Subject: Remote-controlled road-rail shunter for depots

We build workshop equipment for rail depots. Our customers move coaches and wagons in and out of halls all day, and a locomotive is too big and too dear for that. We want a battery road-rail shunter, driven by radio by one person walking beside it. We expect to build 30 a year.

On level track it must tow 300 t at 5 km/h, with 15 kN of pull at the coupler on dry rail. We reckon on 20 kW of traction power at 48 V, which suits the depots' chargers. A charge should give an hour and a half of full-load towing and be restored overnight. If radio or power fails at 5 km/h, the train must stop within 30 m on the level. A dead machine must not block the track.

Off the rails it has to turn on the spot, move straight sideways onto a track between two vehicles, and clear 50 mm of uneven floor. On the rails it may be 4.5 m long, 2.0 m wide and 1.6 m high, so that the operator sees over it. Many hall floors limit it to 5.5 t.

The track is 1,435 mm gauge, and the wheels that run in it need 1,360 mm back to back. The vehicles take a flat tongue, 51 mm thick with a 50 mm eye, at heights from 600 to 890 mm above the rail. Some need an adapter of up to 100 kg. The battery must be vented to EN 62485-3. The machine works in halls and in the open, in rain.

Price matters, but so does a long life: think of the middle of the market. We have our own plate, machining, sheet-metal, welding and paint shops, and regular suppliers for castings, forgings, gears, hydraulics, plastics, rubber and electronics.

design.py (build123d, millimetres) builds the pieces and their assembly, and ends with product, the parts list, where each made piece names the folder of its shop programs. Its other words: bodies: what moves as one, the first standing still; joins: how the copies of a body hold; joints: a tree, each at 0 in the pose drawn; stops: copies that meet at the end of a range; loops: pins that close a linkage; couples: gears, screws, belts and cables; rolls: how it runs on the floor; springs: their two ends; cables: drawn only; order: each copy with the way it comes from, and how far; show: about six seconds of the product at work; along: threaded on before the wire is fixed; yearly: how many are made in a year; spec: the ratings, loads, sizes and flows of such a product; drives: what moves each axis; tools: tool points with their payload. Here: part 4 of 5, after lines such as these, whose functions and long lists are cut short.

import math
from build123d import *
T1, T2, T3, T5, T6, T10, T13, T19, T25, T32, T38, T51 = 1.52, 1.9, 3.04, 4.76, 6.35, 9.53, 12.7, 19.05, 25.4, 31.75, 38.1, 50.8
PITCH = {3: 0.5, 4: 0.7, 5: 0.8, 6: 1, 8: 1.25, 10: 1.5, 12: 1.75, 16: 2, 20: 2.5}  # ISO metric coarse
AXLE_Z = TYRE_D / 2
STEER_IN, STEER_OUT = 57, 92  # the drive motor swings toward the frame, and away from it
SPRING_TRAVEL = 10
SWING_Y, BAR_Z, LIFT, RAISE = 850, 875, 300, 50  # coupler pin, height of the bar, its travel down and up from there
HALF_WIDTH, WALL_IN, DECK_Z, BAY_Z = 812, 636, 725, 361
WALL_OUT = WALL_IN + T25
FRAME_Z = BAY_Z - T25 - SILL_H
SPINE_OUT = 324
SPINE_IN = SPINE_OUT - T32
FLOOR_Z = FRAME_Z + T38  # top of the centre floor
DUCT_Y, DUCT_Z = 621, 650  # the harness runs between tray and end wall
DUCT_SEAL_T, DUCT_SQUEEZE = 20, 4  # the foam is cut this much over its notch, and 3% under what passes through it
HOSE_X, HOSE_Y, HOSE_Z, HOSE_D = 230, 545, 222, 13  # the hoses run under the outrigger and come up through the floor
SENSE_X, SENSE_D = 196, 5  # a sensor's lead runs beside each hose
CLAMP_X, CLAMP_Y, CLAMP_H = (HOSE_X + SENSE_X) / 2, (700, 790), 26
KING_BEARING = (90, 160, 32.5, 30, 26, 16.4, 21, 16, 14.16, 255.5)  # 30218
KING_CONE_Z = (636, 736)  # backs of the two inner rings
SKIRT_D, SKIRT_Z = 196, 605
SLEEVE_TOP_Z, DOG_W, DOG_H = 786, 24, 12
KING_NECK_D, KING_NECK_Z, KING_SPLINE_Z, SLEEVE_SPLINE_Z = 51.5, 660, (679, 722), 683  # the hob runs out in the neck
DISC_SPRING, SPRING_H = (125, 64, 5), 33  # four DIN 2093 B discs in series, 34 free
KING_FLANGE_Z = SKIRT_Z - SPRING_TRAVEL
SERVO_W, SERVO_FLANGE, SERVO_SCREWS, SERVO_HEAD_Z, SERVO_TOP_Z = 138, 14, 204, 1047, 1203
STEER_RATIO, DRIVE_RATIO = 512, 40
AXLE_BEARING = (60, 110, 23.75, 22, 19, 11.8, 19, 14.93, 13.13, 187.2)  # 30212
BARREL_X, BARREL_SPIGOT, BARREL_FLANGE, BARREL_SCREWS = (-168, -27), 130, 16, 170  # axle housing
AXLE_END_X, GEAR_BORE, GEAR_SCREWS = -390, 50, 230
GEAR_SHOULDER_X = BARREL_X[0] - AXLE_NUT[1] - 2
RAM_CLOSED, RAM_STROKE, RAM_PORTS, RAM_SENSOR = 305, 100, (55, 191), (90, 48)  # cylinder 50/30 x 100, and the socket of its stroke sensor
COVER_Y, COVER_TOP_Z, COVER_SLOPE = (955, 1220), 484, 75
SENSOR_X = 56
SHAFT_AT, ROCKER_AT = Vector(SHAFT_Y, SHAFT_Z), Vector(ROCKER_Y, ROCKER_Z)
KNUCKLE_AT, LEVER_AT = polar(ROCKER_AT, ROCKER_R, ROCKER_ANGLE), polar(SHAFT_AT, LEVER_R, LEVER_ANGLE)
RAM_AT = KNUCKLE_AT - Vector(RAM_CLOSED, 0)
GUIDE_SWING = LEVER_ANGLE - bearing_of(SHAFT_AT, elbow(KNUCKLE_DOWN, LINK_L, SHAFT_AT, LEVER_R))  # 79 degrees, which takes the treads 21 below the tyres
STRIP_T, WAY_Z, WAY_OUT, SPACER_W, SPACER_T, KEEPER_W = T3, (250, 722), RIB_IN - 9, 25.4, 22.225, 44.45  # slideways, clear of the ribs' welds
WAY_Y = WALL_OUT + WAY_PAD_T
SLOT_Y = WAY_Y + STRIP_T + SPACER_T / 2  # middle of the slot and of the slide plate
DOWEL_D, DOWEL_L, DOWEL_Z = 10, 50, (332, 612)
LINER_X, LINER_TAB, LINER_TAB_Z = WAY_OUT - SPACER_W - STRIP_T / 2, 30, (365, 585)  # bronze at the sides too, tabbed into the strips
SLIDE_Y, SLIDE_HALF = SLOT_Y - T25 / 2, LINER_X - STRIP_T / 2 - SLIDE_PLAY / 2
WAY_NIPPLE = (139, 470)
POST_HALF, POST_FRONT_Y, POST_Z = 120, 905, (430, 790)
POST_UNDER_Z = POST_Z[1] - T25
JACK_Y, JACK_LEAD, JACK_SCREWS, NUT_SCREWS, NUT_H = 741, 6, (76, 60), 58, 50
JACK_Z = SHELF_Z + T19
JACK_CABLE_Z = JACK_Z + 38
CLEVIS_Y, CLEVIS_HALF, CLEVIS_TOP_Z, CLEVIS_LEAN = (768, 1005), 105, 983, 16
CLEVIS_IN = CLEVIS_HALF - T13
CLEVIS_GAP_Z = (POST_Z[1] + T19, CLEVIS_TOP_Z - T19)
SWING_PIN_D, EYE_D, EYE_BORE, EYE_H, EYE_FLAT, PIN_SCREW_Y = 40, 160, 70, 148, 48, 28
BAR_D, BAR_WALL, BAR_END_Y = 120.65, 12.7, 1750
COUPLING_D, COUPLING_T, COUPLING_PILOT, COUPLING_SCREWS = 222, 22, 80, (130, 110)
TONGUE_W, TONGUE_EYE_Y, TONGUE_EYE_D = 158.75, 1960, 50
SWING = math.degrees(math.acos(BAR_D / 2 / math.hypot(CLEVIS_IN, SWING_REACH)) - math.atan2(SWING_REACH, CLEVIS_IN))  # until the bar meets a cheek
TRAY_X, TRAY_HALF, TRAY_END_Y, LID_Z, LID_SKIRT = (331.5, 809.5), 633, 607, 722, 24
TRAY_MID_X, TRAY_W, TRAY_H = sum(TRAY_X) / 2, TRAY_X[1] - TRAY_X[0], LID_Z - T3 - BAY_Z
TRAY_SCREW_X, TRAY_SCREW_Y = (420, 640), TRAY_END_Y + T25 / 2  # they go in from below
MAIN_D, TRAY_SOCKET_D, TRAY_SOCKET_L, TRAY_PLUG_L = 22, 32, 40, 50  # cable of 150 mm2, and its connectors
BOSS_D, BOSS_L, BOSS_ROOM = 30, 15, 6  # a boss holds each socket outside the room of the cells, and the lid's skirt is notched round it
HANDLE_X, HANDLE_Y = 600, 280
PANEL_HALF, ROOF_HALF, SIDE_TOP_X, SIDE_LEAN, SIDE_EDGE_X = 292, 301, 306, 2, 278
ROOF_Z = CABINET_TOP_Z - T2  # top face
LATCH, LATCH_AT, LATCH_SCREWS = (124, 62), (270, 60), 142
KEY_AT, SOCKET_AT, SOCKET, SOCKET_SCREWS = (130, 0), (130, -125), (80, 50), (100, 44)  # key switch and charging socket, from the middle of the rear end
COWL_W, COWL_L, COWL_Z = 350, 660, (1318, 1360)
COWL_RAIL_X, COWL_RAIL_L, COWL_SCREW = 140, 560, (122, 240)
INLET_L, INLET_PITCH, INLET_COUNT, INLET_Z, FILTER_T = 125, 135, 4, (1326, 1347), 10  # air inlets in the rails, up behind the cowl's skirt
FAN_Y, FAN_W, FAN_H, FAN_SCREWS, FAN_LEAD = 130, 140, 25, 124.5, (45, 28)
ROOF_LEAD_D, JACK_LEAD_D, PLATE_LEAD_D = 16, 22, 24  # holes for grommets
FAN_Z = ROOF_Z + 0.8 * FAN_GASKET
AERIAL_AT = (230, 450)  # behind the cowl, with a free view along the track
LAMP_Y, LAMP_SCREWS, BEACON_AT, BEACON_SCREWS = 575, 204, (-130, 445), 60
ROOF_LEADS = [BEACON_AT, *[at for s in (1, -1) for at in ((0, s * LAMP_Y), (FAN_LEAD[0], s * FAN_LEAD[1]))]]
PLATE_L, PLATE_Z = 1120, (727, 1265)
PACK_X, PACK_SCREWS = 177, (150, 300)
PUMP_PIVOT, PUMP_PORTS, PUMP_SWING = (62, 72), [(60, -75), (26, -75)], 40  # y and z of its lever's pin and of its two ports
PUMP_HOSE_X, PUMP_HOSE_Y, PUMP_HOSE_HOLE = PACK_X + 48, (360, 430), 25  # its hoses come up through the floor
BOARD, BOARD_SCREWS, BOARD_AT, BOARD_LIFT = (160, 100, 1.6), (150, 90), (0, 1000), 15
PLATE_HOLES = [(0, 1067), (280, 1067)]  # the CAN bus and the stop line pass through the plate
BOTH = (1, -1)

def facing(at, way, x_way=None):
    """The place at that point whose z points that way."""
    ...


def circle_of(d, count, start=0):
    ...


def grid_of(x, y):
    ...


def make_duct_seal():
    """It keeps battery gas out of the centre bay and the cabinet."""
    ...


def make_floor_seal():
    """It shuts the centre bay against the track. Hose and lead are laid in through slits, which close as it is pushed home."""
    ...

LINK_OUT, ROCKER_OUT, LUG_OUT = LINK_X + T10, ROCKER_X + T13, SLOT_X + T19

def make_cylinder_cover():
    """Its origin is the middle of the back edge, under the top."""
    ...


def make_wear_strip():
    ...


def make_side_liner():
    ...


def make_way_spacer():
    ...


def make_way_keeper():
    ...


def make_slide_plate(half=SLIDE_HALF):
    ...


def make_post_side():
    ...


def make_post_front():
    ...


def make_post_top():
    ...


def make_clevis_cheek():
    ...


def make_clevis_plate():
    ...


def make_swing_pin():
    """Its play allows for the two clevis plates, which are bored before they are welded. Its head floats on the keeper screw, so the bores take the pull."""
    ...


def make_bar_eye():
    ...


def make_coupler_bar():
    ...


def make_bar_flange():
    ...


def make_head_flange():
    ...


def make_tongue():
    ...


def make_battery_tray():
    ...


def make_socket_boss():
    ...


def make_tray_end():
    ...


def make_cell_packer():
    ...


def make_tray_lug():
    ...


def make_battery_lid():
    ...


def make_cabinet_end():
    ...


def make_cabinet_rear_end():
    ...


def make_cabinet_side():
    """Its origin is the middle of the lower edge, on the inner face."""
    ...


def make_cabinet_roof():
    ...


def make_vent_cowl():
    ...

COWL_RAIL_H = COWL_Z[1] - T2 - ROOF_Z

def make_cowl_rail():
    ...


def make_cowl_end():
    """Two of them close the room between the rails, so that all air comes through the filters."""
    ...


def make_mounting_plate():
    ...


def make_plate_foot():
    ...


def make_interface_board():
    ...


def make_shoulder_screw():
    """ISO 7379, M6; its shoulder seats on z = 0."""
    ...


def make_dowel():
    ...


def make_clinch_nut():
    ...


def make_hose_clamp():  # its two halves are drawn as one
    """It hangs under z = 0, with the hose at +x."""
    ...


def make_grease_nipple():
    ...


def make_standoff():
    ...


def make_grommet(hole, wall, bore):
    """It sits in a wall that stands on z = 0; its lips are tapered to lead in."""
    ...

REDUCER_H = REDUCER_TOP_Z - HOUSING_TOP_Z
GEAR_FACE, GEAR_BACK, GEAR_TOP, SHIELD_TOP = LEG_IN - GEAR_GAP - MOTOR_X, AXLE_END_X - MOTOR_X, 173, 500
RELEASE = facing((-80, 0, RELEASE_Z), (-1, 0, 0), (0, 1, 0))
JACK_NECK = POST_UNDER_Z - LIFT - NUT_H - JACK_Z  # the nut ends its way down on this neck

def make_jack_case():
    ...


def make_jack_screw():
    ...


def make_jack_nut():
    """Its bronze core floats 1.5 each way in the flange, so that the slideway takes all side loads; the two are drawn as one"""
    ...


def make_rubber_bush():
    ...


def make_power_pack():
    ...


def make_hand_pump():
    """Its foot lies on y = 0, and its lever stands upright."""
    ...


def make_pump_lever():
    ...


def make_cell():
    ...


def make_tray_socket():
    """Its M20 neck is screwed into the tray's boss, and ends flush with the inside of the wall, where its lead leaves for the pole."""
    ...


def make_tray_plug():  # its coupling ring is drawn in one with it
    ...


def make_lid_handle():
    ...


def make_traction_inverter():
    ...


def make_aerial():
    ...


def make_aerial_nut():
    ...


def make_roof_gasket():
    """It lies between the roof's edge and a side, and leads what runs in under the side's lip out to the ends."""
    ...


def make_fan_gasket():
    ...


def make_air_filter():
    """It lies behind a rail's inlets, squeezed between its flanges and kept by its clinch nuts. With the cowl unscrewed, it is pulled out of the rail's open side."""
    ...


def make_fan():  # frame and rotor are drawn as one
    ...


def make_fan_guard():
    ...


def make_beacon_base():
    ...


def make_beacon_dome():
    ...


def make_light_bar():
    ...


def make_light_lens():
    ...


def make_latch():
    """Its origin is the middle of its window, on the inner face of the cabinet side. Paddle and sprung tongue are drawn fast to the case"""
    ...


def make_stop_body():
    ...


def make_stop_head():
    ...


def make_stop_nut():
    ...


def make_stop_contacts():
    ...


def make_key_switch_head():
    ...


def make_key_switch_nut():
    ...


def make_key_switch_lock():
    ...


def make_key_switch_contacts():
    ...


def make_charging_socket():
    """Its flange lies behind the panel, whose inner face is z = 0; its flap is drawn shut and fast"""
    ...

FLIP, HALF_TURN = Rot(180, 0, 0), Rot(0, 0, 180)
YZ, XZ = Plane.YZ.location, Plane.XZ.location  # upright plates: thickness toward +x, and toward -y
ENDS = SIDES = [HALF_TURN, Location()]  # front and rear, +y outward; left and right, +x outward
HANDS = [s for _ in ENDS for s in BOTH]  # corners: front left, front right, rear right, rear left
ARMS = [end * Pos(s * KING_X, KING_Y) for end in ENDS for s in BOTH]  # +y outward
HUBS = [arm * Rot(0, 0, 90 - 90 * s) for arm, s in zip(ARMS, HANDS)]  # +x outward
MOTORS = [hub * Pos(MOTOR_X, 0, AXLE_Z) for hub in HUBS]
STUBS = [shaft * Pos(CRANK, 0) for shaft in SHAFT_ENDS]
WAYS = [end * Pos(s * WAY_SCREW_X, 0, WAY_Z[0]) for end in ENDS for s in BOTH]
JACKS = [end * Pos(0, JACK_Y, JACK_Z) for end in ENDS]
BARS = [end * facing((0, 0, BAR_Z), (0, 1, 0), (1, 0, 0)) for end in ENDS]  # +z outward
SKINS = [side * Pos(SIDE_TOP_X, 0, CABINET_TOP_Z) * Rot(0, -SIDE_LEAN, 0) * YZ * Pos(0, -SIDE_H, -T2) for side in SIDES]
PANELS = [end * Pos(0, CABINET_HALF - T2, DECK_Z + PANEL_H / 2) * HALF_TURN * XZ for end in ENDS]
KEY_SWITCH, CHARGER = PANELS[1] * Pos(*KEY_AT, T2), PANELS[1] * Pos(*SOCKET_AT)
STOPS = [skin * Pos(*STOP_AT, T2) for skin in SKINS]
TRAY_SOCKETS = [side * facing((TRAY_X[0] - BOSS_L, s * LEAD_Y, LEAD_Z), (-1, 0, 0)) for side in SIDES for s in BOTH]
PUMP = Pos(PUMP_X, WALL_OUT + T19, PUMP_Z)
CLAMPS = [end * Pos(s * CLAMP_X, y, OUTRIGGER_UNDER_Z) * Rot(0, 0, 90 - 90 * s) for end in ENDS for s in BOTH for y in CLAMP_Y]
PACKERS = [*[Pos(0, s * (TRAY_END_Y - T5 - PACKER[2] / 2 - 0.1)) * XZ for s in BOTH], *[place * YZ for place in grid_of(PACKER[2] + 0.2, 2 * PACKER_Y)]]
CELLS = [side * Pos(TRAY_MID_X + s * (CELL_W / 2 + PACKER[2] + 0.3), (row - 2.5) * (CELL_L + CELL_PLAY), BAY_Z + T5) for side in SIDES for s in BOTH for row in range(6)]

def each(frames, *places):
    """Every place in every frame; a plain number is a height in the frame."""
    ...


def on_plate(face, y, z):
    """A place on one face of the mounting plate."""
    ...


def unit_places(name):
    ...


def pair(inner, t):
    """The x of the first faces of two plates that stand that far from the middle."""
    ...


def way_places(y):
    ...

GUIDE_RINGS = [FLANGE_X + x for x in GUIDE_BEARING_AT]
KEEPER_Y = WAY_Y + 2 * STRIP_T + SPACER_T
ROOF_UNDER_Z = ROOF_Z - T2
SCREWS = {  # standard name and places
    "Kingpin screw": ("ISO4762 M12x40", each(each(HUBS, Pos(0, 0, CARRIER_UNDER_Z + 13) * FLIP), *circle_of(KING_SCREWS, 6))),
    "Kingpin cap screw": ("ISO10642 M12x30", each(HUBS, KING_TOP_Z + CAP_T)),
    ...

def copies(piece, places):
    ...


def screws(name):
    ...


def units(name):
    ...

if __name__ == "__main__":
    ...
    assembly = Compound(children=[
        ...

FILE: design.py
        *copies(make_cylinder_cover(), each(ENDS, Pos(0, COVER_Y[0], COVER_TOP_Z - T1))),  # Cylinder cover
        *screws("Cover screw"),  # Cover screw
        *copies(make_hose_clamp(), CLAMPS),  # Hose clamp
        *screws("Clamp screw"),  # Clamp screw

        *copies(make_wear_strip(), [p for two in zip(way_places(WAY_Y + STRIP_T / 2), way_places(KEEPER_Y - STRIP_T / 2)) for p in two]),  # Wear strip
        *copies(make_way_spacer(), way_places(SLOT_Y)),  # Way spacer
        *copies(make_dowel(), each(WAYS, *[Pos(0, SLOT_Y + SPACER_T / 2 - 1, z - WAY_Z[0]) * XZ for z in DOWEL_Z])),  # Way dowel
        *copies(make_side_liner(), each(ENDS, *[Pos(s * LINER_X, SLOT_Y, WAY_Z[0]) * YZ for s in BOTH])),  # Side liner

        *copies(make_way_keeper(), way_places(KEEPER_Y + T19 / 2)),  # Way keeper
        *screws("Way screw"),  # Way screw
        *copies(make_grease_nipple(), each(ENDS, *[facing((s * WAY_NIPPLE[0], KEEPER_Y + T19, WAY_NIPPLE[1]), (0, 1, 0)) for s in BOTH])),  # Way nipple
        *copies(make_grommet(JACK_LEAD_D, T25, 12), each(ENDS, Pos(0, WALL_OUT, JACK_CABLE_Z) * XZ)),  # Wall grommet
        *copies(make_jack_case(), JACKS),  # Jack case
        *copies(make_jack_screw(), JACKS),  # Jack spindle
        *copies(make_jack_nut(), each(JACKS, POST_UNDER_Z - JACK_Z)),  # Jack nut
        *screws("Jack screw"),  # Jack screw
        *screws("Jack nut screw"),  # Jack nut screw
        *copies(make_slide_plate(), each(ENDS, Pos(0, SLIDE_Y, POST_Z[0]) * HALF_TURN * XZ)),  # Slide plate
        *copies(make_post_side(), each(ENDS, *[Pos(x, SLIDE_Y + T25, POST_Z[0]) * YZ for x in pair(POST_HALF - T19, T19)])),  # Post side
        *copies(make_post_front(), each(ENDS, Pos(0, POST_FRONT_Y, POST_Z[0]) * XZ)),  # Post front
        *copies(make_post_top(), each(ENDS, Pos(0, JACK_Y, POST_UNDER_Z))),  # Post top
        *copies(make_clevis_cheek(), each(ENDS, *[Pos(x, SWING_Y, POST_Z[1]) * YZ for x in pair(CLEVIS_IN, T13)])),  # Clevis cheek
        *copies(make_clevis_plate(), each(ENDS, Pos(0, SWING_Y, POST_Z[1]), Pos(0, SWING_Y, CLEVIS_GAP_Z[1]))),  # Clevis plate
        *copies(make_swing_pin(), each(ENDS, Pos(0, SWING_Y, CLEVIS_TOP_Z))),  # Swing pin
        *copies(make_shoulder_screw(), each(ENDS, Pos(0, SWING_Y - PIN_SCREW_Y, CLEVIS_TOP_Z))),  # Swing pin screw
        *copies(make_bar_eye(), each(ENDS, Pos(0, SWING_Y, (sum(CLEVIS_GAP_Z) - EYE_H) / 2))),  # Bar eye
        *copies(make_rubber_bush(), each(ENDS, Pos(0, SWING_Y, (sum(CLEVIS_GAP_Z) - EYE_H) / 2))),  # Rubber bush
        *copies(make_coupler_bar(), each(BARS, SWING_Y + EYE_FLAT)),  # Coupler bar
        *copies(make_bar_flange(), each(BARS, BAR_END_Y)),  # Bar flange
        *copies(make_head_flange(), each(BARS, BAR_END_Y + COUPLING_T)),  # Head flange
        *copies(make_tongue(), each(ENDS, Pos(0, TONGUE_EYE_Y, BAR_Z - T51 / 2) * Rot(0, 0, -90))),  # Tongue
        *screws("Coupling screw"),  # Coupling screw

        *copies(make_battery_tray(), each(SIDES, Pos(TRAY_MID_X, 0, BAY_Z))),  # Battery tray
        *copies(make_tray_end(), each(SIDES, *[Pos(TRAY_MID_X, y + T5, BAY_Z + T5) * XZ for y in pair(TRAY_END_Y - T5, T5)])),  # Tray end
        *copies(make_tray_lug(), each(SIDES, *[Pos(x, s * TRAY_SCREW_Y, BAY_Z + T5) for x in TRAY_SCREW_X for s in BOTH])),  # Tray lug
        *screws("Tray screw"),  # Tray screw
        *copies(make_socket_boss(), each(TRAY_SOCKETS, -BOSS_L)),  # Socket boss
        *copies(make_tray_socket(), TRAY_SOCKETS),  # Tray socket
        *copies(make_tray_plug(), TRAY_SOCKETS),  # Tray plug
        *copies(make_duct_seal(), each(SIDES, *[facing(((SPINE_IN + SPINE_OUT) / 2, s * DUCT_Y, DUCT_Z), (s, 0, 0), (0, s, 0)) for s in BOTH])),  # Duct seal
        *copies(make_cell(), CELLS),  # Cell
        *copies(make_cell_packer(), each(each(SIDES, Pos(TRAY_MID_X, 0, BAY_Z + T5)), *PACKERS)),  # Cell packer
        *copies(make_battery_lid(), each(SIDES, Pos(TRAY_MID_X, 0, LID_Z - T3))),  # Battery lid
        *copies(make_lid_handle(), each(SIDES, *[Pos(HANDLE_X, s * HANDLE_Y, LID_Z) * HALF_TURN for s in BOTH])),  # Lid handle
        *copies(make_power_pack(), [Pos(PACK_X, 0, FLOOR_Z)]),  # Power pack
        *screws("Pack screw"),  # Pack screw
        *copies(make_floor_seal(), each(ENDS, *[Pos(s * CLAMP_X, HOSE_Y, FLOOR_Z - DUCT_SEAL_T / 2) * Rot(0, 90 - 90 * s, 0) for s in BOTH])),  # Floor seal
        *copies(make_grommet(PUMP_HOSE_HOLE, T38, HOSE_D), [Pos(PUMP_HOSE_X, y, FRAME_Z) for y in PUMP_HOSE_Y]),  # Floor grommet
        *copies(make_hand_pump(), [PUMP]),  # Hand pump
        *copies(make_pump_lever(), [PUMP * Pos(0, *PUMP_PIVOT)]),  # Pump lever
        *screws("Pump screw"),  # Pump screw

        *copies(make_plate_foot(), [Pos(T10 / 2, 0, DECK_Z) * XZ]),  # Plate foot
        *screws("Foot screw"),  # Foot screw
        *copies(make_mounting_plate(), [Pos(-T10 / 2, 0, PLATE_Z[0]) * YZ]),  # Mounting plate
        *copies(make_grommet(PLATE_LEAD_D, T10, 8), [on_plate(1, *at) * Pos(0, 0, -T10) for at in PLATE_HOLES]),  # Plate grommet
        *copies(make_traction_inverter(), unit_places("Traction inverter")),  # Traction inverter
        *units("Battery plug"),  # Battery plug
        *units("Main fuse"),  # Main fuse
        *units("Main contactor"),  # Main contactor
        *units("Bus bar block"),  # Bus bar block
        *units("Converter"),  # Converter
        *units("Steering drive"),  # Steering drive
        *units("Controller"),  # Controller
        *units("Radio receiver"),  # Radio receiver
        *units("Safety relay"),  # Safety relay
        *units("Lift drive"),  # Lift drive
        *screws("Unit screw"),  # Unit screw
        *copies(make_standoff(), each([on_plate(1, *BOARD_AT)], *grid_of(*BOARD_SCREWS))),  # Standoff
        *copies(make_interface_board(), each([on_plate(1, *BOARD_AT)], BOARD_LIFT)),  # Interface board
        *screws("Board screw"),  # Board screw
        *copies(make_cabinet_end(), PANELS[:1]),  # Cabinet end
        *copies(make_cabinet_rear_end(), PANELS[1:]),  # Cabinet rear end
        *copies(make_key_switch_head(), [KEY_SWITCH]),  # Key switch head
        *copies(make_key_switch_lock(), [KEY_SWITCH]),  # Key switch lock
        *copies(make_key_switch_nut(), [KEY_SWITCH]),  # Key switch nut
        *copies(make_key_switch_contacts(), [KEY_SWITCH]),  # Key switch contacts
        *copies(make_charging_socket(), [CHARGER]),  # Charging socket
        *screws("Socket screw"),  # Socket screw
        *screws("Panel screw"),  # Panel screw
        *copies(make_cabinet_roof(), [Pos(0, 0, ROOF_UNDER_Z)]),  # Cabinet roof
        *screws("Roof screw"),  # Roof screw
        *copies(make_cabinet_side(), SKINS),  # Cabinet side
        *screws("Side screw"),  # Side screw
        *copies(make_vent_cowl(), [Pos(0, 0, COWL_Z[1] - T2)]),  # Vent cowl
        *copies(make_cowl_rail(), each(SIDES, facing((COWL_RAIL_X - T2, 0, ROOF_Z + COWL_RAIL_H / 2), (1, 0, 0), (0, 0, -1)))),  # Cowl rail
        *copies(make_cowl_end(), each(ENDS, Pos(0, COWL_RAIL_L / 2, ROOF_Z + COWL_RAIL_H / 2) * XZ)),  # Cowl end
        *copies(make_air_filter(), each(SIDES, Pos(COWL_RAIL_X - T2 - FILTER_T / 2, 0, ROOF_Z + COWL_RAIL_H / 2))),  # Air filter
        *screws("Cowl screw"),  # Cowl screw
        *copies(make_clinch_nut(), each(SCREWS["Roof screw"][1] + SCREWS["Side screw"][1] + SCREWS["Cowl screw"][1], Pos(0, 0, -2 * T2) * FLIP)),  # Clinch nut
        *copies(make_fan_gasket(), [Pos(0, s * FAN_Y, ROOF_Z) for s in BOTH]),  # Fan gasket
        *copies(make_fan(), [Pos(0, s * FAN_Y, FAN_Z) for s in BOTH]),  # Fan
        *screws("Fan screw"),  # Fan screw
        *copies(make_fan_guard(), [Pos(0, s * FAN_Y, z) for z in (ROOF_UNDER_Z - 2, FAN_Z + FAN_H) for s in BOTH]),  # Fan guard
        *screws("Guard screw"),  # Guard screw
        *copies(make_grommet(ROOF_LEAD_D, T2, SENSE_D), [Pos(*at, ROOF_UNDER_Z) for at in ROOF_LEADS]),  # Roof grommet
        *copies(make_roof_gasket(), each(SIDES, Pos(ROOF_HALF, 0, ROOF_Z - 21))),  # Roof gasket
        *copies(make_aerial(), [Pos(*AERIAL_AT, ROOF_Z)]),  # Aerial
        *copies(make_aerial_nut(), [Pos(*AERIAL_AT, ROOF_Z)]),  # Aerial nut
        *copies(make_light_bar(), each(ENDS, Pos(0, LAMP_Y, ROOF_Z))),  # Light bar
        *copies(make_light_lens(), each(ENDS, Pos(0, LAMP_Y, ROOF_Z))),  # Light lens
        *copies(make_beacon_base(), [Pos(*BEACON_AT, ROOF_Z)]),  # Beacon base
        *copies(make_beacon_dome(), [Pos(*BEACON_AT, ROOF_Z)]),  # Beacon dome
        *screws("Lamp screw"),  # Lamp screw
        *copies(make_latch(), each(SKINS, *[Pos(s * LATCH_AT[0], LATCH_AT[1]) for s in BOTH])),  # Latch
        *screws("Latch screw"),  # Latch screw
        *copies(make_stop_body(), STOPS),  # Stop body
        *copies(make_stop_head(), STOPS),  # Stop head
        *copies(make_stop_nut(), STOPS),  # Stop nut
        *copies(make_stop_contacts(), STOPS),  # Stop contacts
    ])


# ---------------------------------------------------------------- the product

S355, S235, DC01, C45, ALLOY = "structural steel S355", "mild steel S235", "steel DC01", "steel C45", "alloy steel 42CrMo4"
YELLOW, BLACK, GREY, IVORY, BRIGHT = "#e8b52e paint", "#1b1b1d paint", "#807c72 paint", "#e4dcc6 paint", "zinc steel"


def made(material, finish, *names):
    return {name: {"folder": name.lower().replace(" ", "_"), "material": material, "finish": finish} for name in names}


def unit(bought, **parts):
    """The parts of one bought unit, each as (material, finish, grams, its threads...)."""
    return {name.replace("_", " "): {"bought": bought, "material": material, "finish": finish, "grams": grams, **({"threads": threads} if threads else {})}
            for name, (material, finish, grams, *threads) in parts.items()}


def thread(d, start, end, pitch=None, male=False, at=Location()):
    return {"male": male, "d": d, "pitch": pitch or PITCH[d], "from": point(at, 0, 0, start), "to": point(at, 0, 0, end)}


def point(frame, x, y, z):
    return [round(v, 3) for v in (frame * Pos(x, y, z)).position]


def way(frame, x, y, z):
    return [round(v, 5) + 0.0 for v in (frame * Pos(x, y, z)).position - frame.position]


GEAR_MOTOR = ("AC gear motor 48 V 5 kW, 28 N m at 1700 rpm, 4000 at most, with shaft-mounted helical-bevel gearbox 40:1, hollow shaft 50, "
              "four-disc spring brake 20 N m for 120 kJ a stop, with 48 V 40 W coil and latching hand release with its switch, and encoder")
pieces = {
    **made(S355, YELLOW, "Centre floor", "Spine wall", "Bay floor", "Sill", "End wall", "Jack pad", "Deck", "Latch rail", "Wall ledge", "Arm web", "Arm arch", "Arm top",
           "Steering housing", "Outrigger", "Outrigger rib", "Rocker lug", "Ram lug", "Sensor tab", "Jack shelf", "Way pad", "Pump pad", "Carrier top", "Carrier leg", "Carrier gusset",
           "Bearing block", "Slide plate", "Post side", "Post front", "Post top", "Clevis cheek", "Clevis plate"),
    **made(S355, BLACK, "Cross bar", "Journal", "Guide lever", "Crank", "Stub axle", "Bar eye", "Coupler bar", "Bar flange", "Head flange", "Tongue"),
    **made(S355, "#77766c paint", "Rim", "Wheel disc"),
    **made(S355, BRIGHT, "Rocker", "Rocker spacer", "Guide link", "Link bridge", "Block plate", "Way spacer", "Way keeper"),
    **made(ALLOY, "blackened steel", "Steering sleeve", "Steering hub", "Axle", "Seal ring", "Wheel hub"),
    **made(ALLOY, BRIGHT, "Kingpin", "Link pin", "Knuckle pin", "Rocker pin", "Swing pin"),
    **made(C45, "blackened steel", "Axle housing", "Axle cap", "Crank cap", "Kingpin cap", "Bearing spacer", "Guide spacer"),
    **made(C45, BRIGHT, "Guide wheel", "Guide wheel cap"),
    **made("stainless steel 304", "stainless steel", "Cylinder cover"),
    **made("phosphor bronze", "bronze", "Wear strip", "Side liner"),
    **made("PP", "dark grey plastic", "Cell packer"),
    **made("foam", "black rubber", "Duct seal", "Floor seal"),
    **made(S235, GREY, "Battery tray", "Tray end", "Tray lug", "Socket boss", "Plate foot"),
    **made(S235, "#a59c8a paint", "Battery lid"),
    **made(DC01, IVORY, "Cabinet side", "Cabinet roof", "Vent cowl", "Cowl rail", "Cowl end"),
    **made(DC01, "#64614e paint", "Cabinet end", "Cabinet rear end"),
    **made("aluminium 6061-T6", "aluminium", "Mounting plate"),
    **made("FR4", "green plastic", "Interface board"),
    **{name: {"bought": standard, "finish": "blackened steel" if name in ("Axle cap screw", "Crank screw") else BRIGHT} for name, (standard, _) in SCREWS.items()},
    "Clinch nut": {"bought": "CLINCH M6"},
    **unit("shoulder screw 8 x 10, M6, ISO 7379, 12.9", Swing_pin_screw=("alloy steel 12.9", "blackened steel", 11, thread(6, -2.6, -11, male=True))),
    "Circlip": {"bought": "shaft circlip DIN 471 25 x 1.2, groove 23.9 x 1.3", "material": "spring steel", "finish": "blackened steel", "grams": 2, "flexible": True},
    # The eyes are for lashing; the machine is lifted under its four jack pads.
    **unit("forged lifting eye with M20 stud, 1200 kg, zinc-plated", Eye_bolt=("steel", BRIGHT, 419, thread(20, -30, 0, male=True))),
    **unit("straight lubricating nipple with M8 x 1 thread", Grease_nipple=("steel", BRIGHT, 4, thread(8, -5.5, 0, 1, male=True))),
    **{name: {"bought": f"straight lubricating nipple DIN 71412 A, M8 x 1, for the {place}", "material": "steel", "finish": BRIGHT, "grams": 4, "threads": [thread(8, -5.5, 0, 1, male=True)]}
       for name, place in (("Way nipple", "slideways"), ("Axle nipple", "axles"), ("Block nipple", "guide shafts"), ("Pin nipple", "linkage"))},
    **unit("taper roller bearing 30218, 90 x 160 x 32.5", Steering_bearing_cup=("bearing steel 100Cr6", "ground steel", 825), Steering_bearing_cone=("bearing steel 100Cr6", "ground steel", 1675)),
    **unit("taper roller bearing 30212, 60 x 110 x 23.75", Axle_bearing_cup=("bearing steel 100Cr6", "ground steel", 290), Axle_bearing_cone=("bearing steel 100Cr6", "ground steel", 590)),
    **unit("sealed ball bearing 6208-2RS C3, 40 x 80 x 18", Guide_bearing_inner_ring=("bearing steel 100Cr6", "ground steel", 120), Guide_bearing_outer_ring=("bearing steel 100Cr6", "ground steel", 260)),
    **unit("rotary shaft seal 160 x 180 x 12, type A, nbr", Steering_seal=("rubber", "black rubber", 140)),
    **unit("rotary shaft seal 85 x 110 x 12, type A, nbr", Axle_seal=("rubber", "black rubber", 95)),
    **unit("self-locking bearing nut KMK 18, M90 x 2", Steering_nut=("steel", "steel", 550, thread(90, 0, 16, 2))),
    **unit("self-locking bearing nut with nylon ring, M60 x 2", Axle_nut=("steel", "steel", 210, thread(60, 0, 14, 2))),
    **unit("self-locking bearing nut with nylon ring, M40 x 1.5", Guide_wheel_nut=("steel", "steel", 100, thread(40, 0, 11, 1.5))),
    **unit("wrapped composite bush 60 x 65 x 30, PTFE-lined", Kingpin_bush=("bronze", "tin-plated steel", 110)),
    **unit("bronze bush 50 x 65 x 30, with graphite plugs", Kingpin_top_bush=("bronze", "bronze", 310)),
    **unit("wrapped bronze bush ISO 3547 25 x 28 x 30, with grease pockets", Lever_bush=("bronze", "bronze", 31)),
    **unit("wrapped bronze bush ISO 3547 25 x 28 x 10, with grease pockets", Link_bush=("bronze", "bronze", 10)),
    **unit("wrapped bronze bush ISO 3547 25 x 28 x 12, with grease pockets", Rocker_bush=("bronze", "bronze", 12)),
    **unit("hardened dowel pin ISO 8734 10 m6 x 50", Way_dowel=("steel", "ground steel", 31)),
    **unit("sealed spherical plain bearing GE 50 ES-2RS, 50 x 75 x 35", Shaft_bearing_outer_ring=("bearing steel 100Cr6", "ground steel", 250), Shaft_bearing_inner_ring=("bearing steel 100Cr6", "ground steel", 300)),
    **unit("shim ring DIN 988 60 x 75 x 1, chosen to set the bearings", Axle_shim=("steel", "steel", 12)),
    **unit("bonded rubber-metal bush 12 x 30 x 42", Torque_bush=("steel", "black rubber", 95)),
    **unit("twin pipe clamp DIN 3015-3, for 13 and 5", Hose_clamp=("PP", "black plastic", 40)),
    **unit("disc spring stack, 4 x DIN 2093 B 125 x 64 x 5 in series, free length 34, 29900 N at 10.5 mm", Disc_spring_stack=("spring steel", "steel", 1422)),
    **unit("parallel key DIN 6885 C 18 x 11 x 56", Hub_key=("steel C45", "steel", 84)),
    **unit("parallel key DIN 6885 A 14 x 9 x 110", Gearbox_key=("steel C45", "steel", 106)),
    **unit("parallel key DIN 6885 C 14 x 9 x 36", Crank_key=("steel C45", "steel", 34)),
    **unit("press-on solid tyre 533 x 229 x 381, smooth, 3000 kg", Tyre=("rubber", "black rubber", 27000), Tyre_band=("steel", BLACK, 13100)),
    **unit("planetary reducer 512:1, three stages, 1000 N m, 1600 peak, spline shaft ISO 14 8 x 46 x 54",
           Reducer_case=("cast iron", BLACK, 15000, *[thread(8, REDUCER_H, REDUCER_H - 20, at=p) for p in circle_of(SERVO_SCREWS, 4, 45)]),
           Reducer_output=("steel", "steel", 7000), Reducer_sun=("steel", "steel", 330)),
    **unit("servo motor 48 V 0.75 kW 3000 rpm, 2.4 N m, with holding brake and absolute encoder",
           Servo_flange=("aluminium", BLACK, 700), Servo_stator=("steel", "#a9a59a paint", 4000), Servo_head=("aluminium", BLACK, 2200),
           Servo_rotor=("steel", "steel", 2000), Servo_brake=("steel", "steel", 1500), Servo_encoder=("aluminium", "aluminium", 250)),
    **unit(GEAR_MOTOR, Gearbox_case=("cast iron", BLACK, 30000, *[thread(12, 0, -22, at=Plane.YZ.offset(GEAR_FACE).location * p) for p in circle_of(GEAR_SCREWS, 4, 45)]),
           Gearbox_output=("steel", "steel", 8000), Motor_stator=("steel", BLACK, 26000), Motor_rotor=("steel", "steel", 11000), Motor_brake=("steel", "steel", 9500),
           Brake_lever=("steel", BLACK, 100), Motor_fan=("PA6", "white plastic", 150), Motor_encoder=("aluminium", "aluminium", 250), Motor_cowl=("steel", BLACK, 2800)),
    **unit("hydraulic cylinder 50/30 x 100, eye ends for 25 mm pins, 180 bar, with built-in stroke sensor and M12 socket",
           Ram_barrel=("steel", BLACK, 3162, *[thread(16.7, 40, 28, 1.337, at=Pos(x, 0)) for x in RAM_PORTS]), Ram_rod=("steel", "chrome", 2163)),
    **unit("banjo hose fitting G 3/8, 250 bar", Banjo=("steel", BRIGHT, 90, thread(16.7, -10, 0, 1.337, male=True))),
    **unit("inductive proximity switch M12 x 1, 24 V, range 8 mm, with its nut", Guide_switch=("brass", "nickel", 30, thread(12, 0, SENSOR_X + T10 - ROCKER_OUT - 8, 1, male=True))),
    **unit("motor screw jack with lead screw Tr30 x 6, self-locking, 10 kN, 350 stroke, floating nut, 48 V 500 W with absolute encoder and two limit switches",
           Jack_case=("aluminium", GREY, 7000), Jack_spindle=("steel", "steel", 2680),
           Jack_nut=("bronze", "bronze", 800, *[thread(8, 0, -18, at=p) for p in circle_of(NUT_SCREWS, 4, 45)])),
    **unit("bonded rubber-metal bush 40 x 70 x 154", Rubber_bush=("steel", "black rubber", 1500)),
    **unit("hydraulic power pack 48 V 1.2 kW, 5 l/min, with motor contactor, relief and reducing valves, ports for a hand pump, "
           "and for each of two cylinders a lock valve, a shuttle valve, a 0.25 l accumulator with its relief valve and a pressure switch", Power_pack=("steel", GREY, 26000)),
    **unit("hydraulic hand pump 12 cm3 a stroke, 250 bar, with relief and release valves, and lever with detent", Hand_pump=("steel", BLACK, 2900), Pump_lever=("steel", BLACK, 800)),
    **unit("sealed gel lead-acid traction cell PzV 2 V 700 Ah, low type, with insulated poles", Cell=("PP", "dark grey plastic", 41000)),
    **unit("weld-on folding handle 124 x 76", Lid_handle=("steel", "#8d8678 paint", 220)),
    **unit("die-cast junction box 140 x 96 x 76, IP65, with terminals and three keyed sockets", Junction_box=("aluminium", "#8e8b80 paint", 900)),
    **unit("AC traction inverter 48 V 200 A, CAN, with two-channel safe torque off, safe brake output 48 V 2 A and finned heat sink", Traction_inverter=("aluminium", "dark grey plastic", 4200)),
    **unit("battery connector DIN 640 A, 48 V", Battery_plug=("PA6", "black plastic", 900)),
    **unit("fuse 630 A 80 V in its holder", Main_fuse=("PA6", "black plastic", 350)),
    **unit("main contactor 48 V 800 A, 24 V coil, with mirror contact and precharge resistor", Main_contactor=("PA6", "black plastic", 1900)),
    **unit("two-pole bus bar block 800 A with branch fuses, and a third bar for charger and converter", Bus_bar_block=("copper", "grey plastic", 4200)),
    **unit("DC converter 48 V to 24 V 12 A, fused, with enable input", Converter=("aluminium", "aluminium", 1300)),
    **unit("servo drive 48 V 50 A, CAN, with brake output", Steering_drive=("aluminium", "dark grey plastic", 1100)),
    **unit("vehicle controller 24 V, CAN, 32 inputs and outputs, with yaw-rate sensor", Controller=("aluminium", "black plastic", 1000)),
    **unit("radio remote receiver 24 V, CAN, 433 MHz, with two stop relays and aerial socket, and its transmitter with enabling switch", Radio_receiver=("PC", "orange plastic", 600)),
    **unit("stud-mounted aerial 433 MHz, IP67, M16, with its seal and nut", Aerial=("ASA", "black plastic", 90, thread(16, -16, -0.5, 1.5, male=True)),
           Aerial_nut=("brass", "nickel", 9, thread(16, -T2 - 5, -T2, 1.5))),
    **unit("two-channel safety relay 24 V, with ramp monitor, delayed outputs and feedback loop", Safety_relay=("PA6", "yellow plastic", 350)),
    **unit("DC motor drive 48 V 30 A, CAN", Lift_drive=("aluminium", "dark grey plastic", 400)),
    **unit("hexagon standoff M3 x 15, male-female, brass", Standoff=("brass", "brass", 3, thread(3, -6, 0, male=True), thread(3, BOARD_LIFT, BOARD_LIFT - 8))),
    **unit("axial fan 140 x 140 x 25, 24 V 7 W, 270 m3/h, 100 Pa, with threaded inserts", Fan=("PBT-GF30", "black plastic", 220, *[thread(4, 0, FAN_H, at=p) for p in grid_of(FAN_SCREWS, FAN_SCREWS)])),
    **unit("wire finger guard 140", Fan_guard=("steel", "chrome", 60)),
    **unit("washable air filter mat G3, open-cell foam, 560 x 66 x 10", Air_filter=("foam", "dark grey rubber", 11)),
    **unit("single-pole battery connector 640 A, keyed: panel socket M20, and cable plug with M22 coupling ring",
           Tray_socket=("PA6", "orange plastic", 130, thread(20, -20, -0.5, 1.5, male=True), thread(22, TRAY_SOCKET_L - 30, TRAY_SOCKET_L, 1.5)),
           Tray_plug=("PA6", "orange plastic", 170, thread(22, TRAY_SOCKET_L - 29, TRAY_SOCKET_L, 1.5, male=True))),
    **unit("self-adhesive closed-cell EPDM foam tape 15 x 5", Roof_gasket=("foam", "black rubber", 13)),
    **unit("silicone fan gasket 140 x 1.5", Fan_gasket=("silicone", "black rubber", 10)),
    **unit("rubber cable bush 22 x 12, groove 25.4", Wall_grommet=("rubber", "black rubber", 9)),
    **unit("split rubber hose bush 25 x 13, groove 38", Floor_grommet=("rubber", "black rubber", 17)),
    **unit("rubber cable bush 24 x 8, groove 9.5", Plate_grommet=("rubber", "black rubber", 6)),
    **unit("rubber grommet 16 x 5, groove 1.9", Roof_grommet=("rubber", "black rubber", 1.3)),
    **unit("LED light bar 24 V 36 W", Light_bar=("aluminium", BLACK, 850, *[thread(6, 0, 12, at=Pos(s * LAMP_SCREWS / 2, 0)) for s in BOTH]), Light_lens=("PC", "chrome", 50)),
    **unit("LED warning beacon 24 V 5 W, red, with 105 dB horn 5 W and brass inserts", Beacon_base=("ABS", "#c9c0ac plastic", 300, *[thread(6, 0, 14, at=Pos(s * BEACON_SCREWS / 2, 0)) for s in BOTH]), Beacon_dome=("PC", "#d2231c plastic", 150)),
    **unit("flush paddle latch 123 x 61", Latch=("zinc", "#8b8578 paint", 320, *[thread(4, 0, -12, at=Pos(s * LATCH_SCREWS / 2, 0)) for s in BOTH])),
    **unit("emergency stop button 22 mm, 40 mm head, twist release, 2 NC", Stop_body=("PA6", "black plastic", 14, thread(22, -13, -0.5, 1.5, male=True)),
           Stop_head=("PA6", "red plastic", 14), Stop_nut=("PA6", "grey plastic", 4, thread(22, -T2 - 6, -T2, 1.5)), Stop_contacts=("PA6", "grey plastic", 28)),
    **unit("panel key switch 22 mm, 2 positions, maintained, 1 NO", Key_switch_head=("PA6", "black plastic", 12, thread(22, -2, -16, 1.5, male=True)),
           Key_switch_lock=("zinc", "chrome", 24), Key_switch_nut=("PA6", "grey plastic", 2.5, thread(22, -2, -6.87, 1.5)), Key_switch_contacts=("PA6", "grey plastic", 20)),
    **unit("panel charging socket 48 V 160 A, with flap, pilot contact and brass inserts",
           Charging_socket=("PA6", "black plastic", 450, *[thread(6, 0, -12, at=p) for p in grid_of(*SOCKET_SCREWS)])),
}
pieces["Steering sleeve"]["threads"] = [thread(KING_BEARING[0], KING_CONE_Z[1] - 1 - SKIRT_Z, SLEEVE_TOP_Z - SKIRT_Z, 2, male=True)]
pieces["Axle"]["threads"] = [thread(AXLE_BEARING[0], GEAR_SHOULDER_X - AXLE_END_X, BARREL_X[0] + 1 - AXLE_END_X, 2, male=True)]

CORNER_NAMES, END_NAMES = ["front left", "front right", "rear right", "rear left"], ["front", "rear"]
UP, DOWN, PLUS_X, MINUS_X, PLUS_Y, MINUS_Y = (0, 0, 1), (0, 0, -1), (1, 0, 0), (-1, 0, 0), (0, 1, 0), (0, -1, 0)
HERE = Location()
SIDE_OF = [0, 1, 1, 0]  # of each corner


def of(k, *names):
    """The copies that belong to corner, end or side k; "Screw*6" are six in each."""
    counts = [(name.partition("*")[0], int(name.partition("*")[2] or 1)) for name in names]
    return [f"{name}-{k * count + i + 1}" for name, count in counts for i in range(count)]


def one(k, name):
    return of(k, name)[0]


def joined(how, k, *pairs):
    """Every copy of the first name to every copy of the second."""
    return [[a, b, how] for first, second in pairs for a in of(k, first) for b in of(k, second)]


def joint(name, kind, on, moves, frame, at, axis, **words):
    return {"name": name, "type": kind, "on": on, "moves": moves, "at": point(frame, *at), "axis": way(frame, *axis), **words}


def pin_at(pin):
    return 0, pin.X, pin.Y


bodies, joins, joints, stops, loops, couples, springs, drives = {"frame": []}, [], [], [], [], [], [], []

# Welds are MAG seams, but for the spot welds of the cowl rails and lid handles.
# Carriers, clevises and guide shafts are welded in jigs that hold them by their finished bores, journals and keyways.
# Seals, bushes and clinch nuts are sold oversize, and are drawn at the size that they have once pressed in
for k, (corner, hub, s) in enumerate(zip(CORNER_NAMES, HUBS, HANDS)):
    steer, carrier, wheel, servo, motor, release, guide_wheel = (f"{link} {corner}" for link in ("sleeve", "carrier", "wheel", "servo", "motor", "release", "guide wheel"))
    e = k // 2
    bodies[steer] = of(k, "Steering sleeve", "Steering bearing cone*2", "Bearing spacer", "Steering nut", "Kingpin bush", "Kingpin top bush", "Steering hub", "Reducer output", "Disc spring stack")
    bodies[servo] = of(k, "Servo rotor", "Reducer sun")
    bodies[carrier] = of(k, "Carrier top", "Carrier leg", "Carrier gusset*2", "Kingpin", "Kingpin screw*6", "Kingpin cap", "Kingpin cap screw",
                         "Axle housing", "Axle nipple", "Axle housing screw*6", "Axle bearing cup*2", "Axle seal*2",
                         "Gearbox case", "Torque bush*4", "Gearbox screw*4", "Motor stator", "Motor brake", "Motor encoder", "Motor cowl")
    bodies[motor], bodies[release] = of(k, "Motor rotor", "Motor fan"), of(k, "Brake lever")
    bodies[wheel] = of(k, "Axle", "Axle shim", "Axle bearing cone*2", "Seal ring", "Axle nut", "Hub key*2", "Gearbox key", "Wheel hub", "Axle cap*2", "Axle cap screw*2", "Gearbox output",
                       "Rim", "Wheel disc", "Tyre", "Tyre band", "Wheel screw*8")
    bodies[guide_wheel] = of(k, "Guide wheel", "Guide bearing outer ring*2", "Guide wheel cap", "Guide cap screw*4")
    joints += [
        joint(f"steer {corner}", "hinge", "frame", steer, hub, (0, 0, sum(KING_CONE_Z) / 2), (0, 0, -s), range=[-STEER_IN, STEER_OUT]),
        joint(f"servo {corner}", "hinge", "frame", servo, hub, (0, 0, SERVO_HEAD_Z), (0, 0, -s)),
        joint(f"suspension {corner}", "slide", steer, carrier, hub, (0, 0, SLEEVE_SPLINE_Z), UP, range=[0, SPRING_TRAVEL]),
        joint(wheel, "hinge", carrier, wheel, Pos(hub.position), (0, 0, AXLE_Z), PLUS_X),
        joint(motor, "hinge", carrier, motor, MOTORS[k], (0, 0, SHIELD_TOP), UP),
        joint(release, "hinge", carrier, release, MOTORS[k] * RELEASE, (0, 0, 0), UP, range=[0, 90], holds_by=of(k, "Brake lever", "Motor brake")),
    ]
    stops += [{"joint": f"suspension {corner}", "at": 0, "between": of(k, "Kingpin cap", "Kingpin top bush")},
              {"joint": f"suspension {corner}", "at": SPRING_TRAVEL, "between": of(k, "Kingpin", "Steering sleeve")}]
    springs += [{"copy": one(k, "Disc spring stack"), "from": [steer, point(hub, 0, 0, KING_FLANGE_Z + SPRING_H)], "to": [carrier, point(hub, 0, 0, KING_FLANGE_Z)]}]
    couples += [{"follows": servo, "drive": f"steer {corner}", "ratio": STEER_RATIO, "between": of(k, "Reducer sun", "Reducer output"), "unit": True},
                {"follows": motor, "drive": wheel, "ratio": DRIVE_RATIO * s * (1 - 2 * e), "between": of(k, "Motor rotor", "Gearbox output"), "unit": True}]
    # Steering: 2.4 N m x 512 x 0.8, held to the reducer's ratings; a tyre scrubs on the spot at 560 N m.
    # Wheel: 28 N m x 40 x 0.9, which is 15 kN from four wheels up to 4.3 km/h; the inverters hold a start to 32 N m, which is what the tyres can pass.
    #   With the field weakened it tows at 5 km/h, and runs light at 10 km/h and 4000 rpm.
    #   On the rail a tyre carries 8.9 kN and grips with 0.585 of that. A pull of 15 kN at the coupler's height takes 2.9 kN off each tyre of one axle,
    #   so the controller shares the torque by load: 3.4 kN for a light tyre, which grips with 3.5, and 4.1 kN for a heavy one, while the train starts.
    # Brake: 20 N m x 40 asks 3.0 kN of a tyre, 3.3 with the gears' drag; with the coupler at its highest the light tyres still grip with 3.6, so none locks.
    # The springs are drawn at their droop stop and the tyres round; under the machine's weight they give 1 to 2 and 6 to 10 mm
    drives += [{"joint": f"steer {corner}", "by": of(k, "Servo stator", "Servo rotor"), "rated": 900, "peak": 1500, "speed": 30, "brake": True},
               {"joint": wheel, "by": of(k, "Motor stator", "Motor rotor"), "rated": 1000, "peak": 1150, "speed": 600, "brake": True}]
    joins += [[name, one(e, "End wall"), "weld"] for name in of(k, "Arm web*2", "Arm top", "Wall ledge", "Jack pad", "Outrigger rib", "Way pad")]
    joins += [[name, one(e, "End wall"), "press"] for name in of(k, "Way dowel*2")]
    joins += [[name, one(e, "Outrigger"), "weld"] for name in of(k, "Outrigger rib", "Rocker lug", "Ram lug")]
    joins += [[one(k, "Journal"), one(e, "Cross bar"), "weld"], [one(k, "Jack pad"), one(SIDE_OF[k], "Sill"), "weld"]]
    joins += joined("weld", k, ("Arm web*2", "Arm arch"), ("Arm web*2", "Arm top"), ("Arm web*2", "Steering housing"), ("Arm top", "Steering housing"), ("Arm arch", "Steering housing"),
                    ("Carrier top", "Carrier leg"), ("Carrier gusset*2", "Carrier top"), ("Carrier gusset*2", "Carrier leg"), ("Wheel disc", "Rim"), ("Stub axle", "Crank"))
    joins += joined("press", k, ("Steering bearing cup*2", "Steering housing"), ("Steering seal", "Steering housing"), ("Kingpin bush", "Steering sleeve"),
                    ("Kingpin top bush", "Steering sleeve"), ("Axle bearing cup*2", "Axle housing"), ("Axle seal*2", "Axle housing"), ("Wheel hub", "Axle"), ("Torque bush*4", "Carrier leg"),
                    ("Tyre band", "Rim"), ("Guide bearing outer ring*2", "Guide wheel"), ("Shaft bearing outer ring", "Bearing block"),
                    ("Link bush", "Guide link"), ("Rocker bush", "Rocker"))
    joins += [[of(k, "Steering bearing cone*2")[0], one(k, "Steering sleeve"), "press"], [of(k, "Axle bearing cone*2")[1], one(k, "Axle"), "press"]]

for e, (end, frame) in enumerate(zip(END_NAMES, ENDS)):
    guide, rocker, link, barrel, rod, carriage, spindle, bar, button = (f"{name} {end}" for name in ("guide", "rocker", "link", "barrel", "rod", "carriage", "spindle", "bar", "button"))
    clips, nipples, link_pins = of(e, "Circlip*4"), of(e, "Pin nipple*4"), of(e, "Link pin*2")
    bodies[guide] = of(e, "Cross bar", "Journal*2", "Guide lever", "Lever bush", "Crank key*2", "Crank*2", "Crank cap*2", "Crank screw*2", "Stub axle*2", "Guide bearing inner ring*4", "Guide spacer*2",
                       "Guide wheel nut*2", "Shaft bearing inner ring*2")
    bodies[rocker] = of(e, "Rocker*2", "Rocker spacer", "Rocker bush*2", "Knuckle pin") + [clips[2], nipples[2]]
    bodies[link] = of(e, "Guide link*2", "Link bridge", "Link bush*2") + [link_pins[0], clips[0], nipples[0]]
    bodies[barrel], bodies[rod] = of(e, "Ram barrel", "Banjo*2"), of(e, "Ram rod")
    bodies[carriage] = of(e, "Slide plate", "Post side*2", "Post front", "Post top", "Clevis cheek*2", "Clevis plate*2", "Swing pin", "Swing pin screw", "Jack nut", "Jack nut screw*4")
    bodies[spindle], bodies[button] = of(e, "Jack spindle"), of(e, "Stop head")
    bodies[bar] = of(e, "Coupler bar", "Bar eye", "Rubber bush", "Bar flange", "Head flange", "Tongue", "Coupling screw*4")
    joints += [
        joint(guide, "hinge", "frame", guide, frame, pin_at(SHAFT_AT), MINUS_X, range=[0, round(GUIDE_SWING, 2)]),
        *[joint(f"guide wheel {CORNER_NAMES[k]}", "hinge", guide, f"guide wheel {CORNER_NAMES[k]}", STUBS[k], (0, 0, GUIDE_RINGS[1]), (0, 0, 1)) for k in (2 * e, 2 * e + 1)],
        joint(rocker, "hinge", "frame", rocker, frame, pin_at(ROCKER_AT), MINUS_X),
        joint(link, "hinge", rocker, link, frame, pin_at(KNUCKLE_AT), MINUS_X),
        joint(barrel, "hinge", "frame", barrel, frame, pin_at(RAM_AT), PLUS_X),
        joint(f"ram {end}", "slide", barrel, rod, frame, pin_at(KNUCKLE_AT), PLUS_Y, range=[0, RAM_STROKE]),
        joint(f"lift {end}", "slide", "frame", carriage, frame, (0, SLOT_Y, POST_Z[0] + 150), UP, range=[-LIFT, RAISE]),
        joint(spindle, "hinge", "frame", spindle, JACKS[e], (0, 0, JACK_NECK), UP),
        joint(f"swing {end}", "hinge", carriage, bar, frame, (0, SWING_Y, BAR_Z), UP, range=[-round(SWING, 2), round(SWING, 2)]),
        joint(f"stop {end}", "slide", "frame", button, STOPS[e], (0, 0, 10), DOWN, range=[0, 5], holds_by=of(e, "Stop head", "Stop body")),
    ]
    loops += [{"between": [link, guide], "at": point(frame, *pin_at(LEVER_AT)), "axis": PLUS_X}, {"between": [rod, rocker], "at": point(frame, *pin_at(KNUCKLE_AT)), "axis": PLUS_X}]
    couples += [{"follows": spindle, "drive": f"lift {end}", "ratio": -360 / JACK_LEAD, "between": of(e, "Jack spindle", "Jack nut"), "unit": True}]
    stops += [{"joint": f"ram {end}", "at": at, "between": of(e, "Ram rod", "Ram barrel")} for at in (0, RAM_STROKE)]
    stops += [{"joint": f"lift {end}", "at": RAISE, "between": of(e, "Jack nut", "Jack spindle")}, {"joint": f"lift {end}", "at": -LIFT, "between": of(e, "Jack nut", "Jack case")}]
    stops += [{"joint": f"swing {end}", "at": s * round(SWING, 2), "between": [one(e, "Coupler bar"), cheek]} for s, cheek in zip((-1, 1), of(e, "Clevis cheek*2"))]
    # Cylinder: 50 bore at 40 bar, 45 at the relief valve. On the rail it is 59 out and the cranks stand at 49 degrees; the wheels can follow the rail
    #   30 further down. The reducing valve fills it to 28 bar, which is 5.1 kN on the axle. Its own accumulator, precharged to 18 bar, lies behind the
    #   lock valve, so the pressure rises as the leverage falls: 5.1 to 5.4 kN from 10 below the rail to 30 above. A flange holds 2.8 kN sideways
    #   (Nadal, friction 0.5), and 5.7 once it has begun to lift the stiff axle; the coupler at its stop gives it 2.2 kN in a push and 2.0 in a stop.
    #   The tyres add little, since they are steered along the curve.
    # Jack: 500 W through worm and screw; it lifts 2.5 kN of weight and payload, and 3 kN of friction in the slideway.
    #   Its limit switches end the travel 10 short of either stop, at 585 and 915.
    # Neither has a brake: lock valves hold the cylinder, and the jack's screw locks itself
    drives += [{"joint": f"ram {end}", "by": of(e, "Ram barrel", "Ram rod"), "rated": 7800, "peak": 8800, "speed": 20, "brake": True},
               {"joint": f"lift {end}", "by": of(e, "Jack case", "Jack spindle"), "rated": 7000, "peak": 10000, "speed": 15, "brake": True}]
    joins += [[one(e, "End wall"), name, "weld"] for name in of(0, "Spine wall*2", "Bay floor*2", "Sill*2", "Centre floor", "Deck")]
    joins += [[one(e, "Spine wall"), name, "weld"] for name in of(0, "Centre floor", "Deck")] + [[one(e, "Latch rail"), "Deck-1", "weld"], [one(e, "Cowl rail"), "Vent cowl-1", "weld"]]
    joins += [[one(e, "Cowl end"), name, "weld"] for name in of(0, "Cowl rail*2")]
    joins += joined("weld", e, ("Bay floor", "Spine wall"), ("Sill", "Bay floor"), ("Outrigger", "End wall"), ("Jack shelf", "End wall"), ("Sensor tab", "Outrigger"),
                    ("Guide lever", "Cross bar"), ("Rocker*2", "Rocker spacer"), ("Guide link*2", "Link bridge"),
                    ("Post side*2", "Slide plate"), ("Post side*2", "Post front"), ("Post top", "Post side*2"), ("Post top", "Post front"),
                    ("Post top", "Slide plate"), ("Clevis cheek*2", "Post top"), ("Clevis plate*2", "Clevis cheek*2"), ("Coupler bar", "Bar eye"), ("Coupler bar", "Bar flange"),
                    ("Tongue", "Head flange"), ("Tray end*2", "Battery tray"), ("Tray lug*4", "Battery tray"), ("Socket boss*2", "Battery tray"), ("Lid handle*2", "Battery lid"))
    for clip, pin, plate in zip(clips, of(e, "Link pin*2", "Knuckle pin", "Rocker pin"), of(2 * e + 1, "Guide link", "Ram lug", "Rocker", "Rocker lug")):
        joins += [[pin, plate, "press"], [clip, pin, "snap"]]
    joins += joined("press", e, ("Rubber bush", "Bar eye"), ("Lever bush", "Guide lever")) + joined("rests", e, ("Cell*12", "Battery tray"), ("Battery lid", "Battery tray"))
    joins += joined("rests", e, ("Cell packer*6", "Battery tray")) + joined("glue", e, ("Duct seal*2", "Spine wall")) + [[one(e, "Roof gasket"), "Cabinet roof-1", "glue"]]

END_NUTS = [["Clinch nut-2", "Clinch nut-4"], ["Clinch nut-1", "Clinch nut-3"]]
ROOF_NUTS, RAIL_NUTS = of(1, "Clinch nut*4"), [of(5, "Clinch nut*2"), of(4, "Clinch nut*2")]
joins += [[nut, "Cabinet roof-1", "press"] for nut in ROOF_NUTS]
END_PANELS = of(0, "Cabinet end", "Cabinet rear end")
joins += [[nut, sheet, "press"] for sheet, nuts in zip(END_PANELS + of(0, "Cowl rail*2"), END_NUTS + RAIL_NUTS) for nut in nuts]
joins += joined("press", 0, ("Key switch contacts", "Key switch head"))  # the carrier is clamped on the barrel by a catch of its own
bodies["key"] = ["Key switch lock-1"]
joints += [joint("key", "hinge", "frame", "key", KEY_SWITCH, (0, 0, 6), UP, range=[-90, 0], holds_by=of(0, "Key switch lock", "Key switch head"))]
bodies["pump lever"] = ["Pump lever-1"]
joins += [["Pump pad-1", "End wall-2", "weld"]] + joined("glue", 0, ("Floor seal*4", "Centre floor"))
joints += [joint("pump lever", "hinge", "frame", "pump lever", PUMP, (0, *PUMP_PIVOT), MINUS_X, range=[0, PUMP_SWING], holds_by=of(0, "Pump lever", "Hand pump"))]


# ---------------------------------------------------------------- order of assembly

def put(names, frame=None, direction=None, travel=0):
    return {"put": names, **({"from": way(frame, *direction), "travel": travel} if frame else {})}


def singly(names, frame, direction, travel):
    return [put([name], frame, direction, travel) for name in names]


def from_both(names, frame, direction, travel):
    """Two copies, from opposite sides."""
    return [put([name], frame, [s * v for v in direction], travel) for name, s in zip(names, BOTH)]


def group(name, steps, frame, direction, travel):
    """What is built on the bench first, and then goes in as one."""
    return [{"group": name, "steps": steps}, put([f"@{name}"], frame, direction, travel)]


def screwed(name, copy_names):
    """Screws that go in along their own axis."""
    standard, places = SCREWS[name]
    return put(copy_names, places[int(copy_names[0].rpartition("-")[2]) - 1], UP, int(standard.rpartition("x")[2]) + 2)


def screw_step(k, name):
    return screwed(name.partition("*")[0], of(k, name))


def sidled(names, frame, *moves):
    """Screws that come in from the side before they go down their holes; the moves lead from the place outward."""
    return {"put": names, "path": [way(frame, *move) for move in moves]}


def cups(k, name, frame):
    return from_both(of(k, f"{name} cup*2"), frame, DOWN, 55)


def weld_frame():
    steps = [put(["Centre floor-1"])]
    for e, side in enumerate(SIDES):
        steps += [put(of(e, "Spine wall"), side, PLUS_X, 30), put(of(e, "Bay floor"), side, PLUS_X, 30), put(of(e, "Sill"), side, DOWN, 30)]
    steps += [put(of(e, "End wall"), end, PLUS_Y, 30) for e, end in enumerate(ENDS)]
    steps += [put(["Deck-1"], HERE, UP, 30), put(of(0, "Latch rail*2"), HERE, UP, 30), put(of(0, "Jack pad*4"), HERE, DOWN, 30), put(["Pump pad-1"], HERE, PLUS_Y, 30)]
    steps += [put(of(e, "Way pad*2"), end, PLUS_Y, 30) for e, end in enumerate(ENDS)]
    for k, arm in enumerate(ARMS):
        steps += [put(of(k, "Arm web*2"), arm, PLUS_Y, 30), put(of(k, "Arm arch"), arm, DOWN, 30), put(of(k, "Arm top"), arm, UP, 30),
                  put(of(k, "Steering housing"), arm, PLUS_Y, 60), put(of(k, "Wall ledge"), arm, PLUS_Y, 30)]
    for e, end in enumerate(ENDS):
        plate = [put(of(e, "Outrigger")), put(of(e, "Rocker lug*2"), end, DOWN, 30), put(of(e, "Ram lug*2", "Sensor tab"), end, UP, 30)]  # its lugs are reamed on the bench
        steps += [put(of(e, "Jack shelf"), end, PLUS_Y, 30), *group(f"outrigger {END_NAMES[e]}", plate, end, PLUS_Y, 30), put(of(e, "Outrigger rib*2"), end, UP, 30)]
    return steps
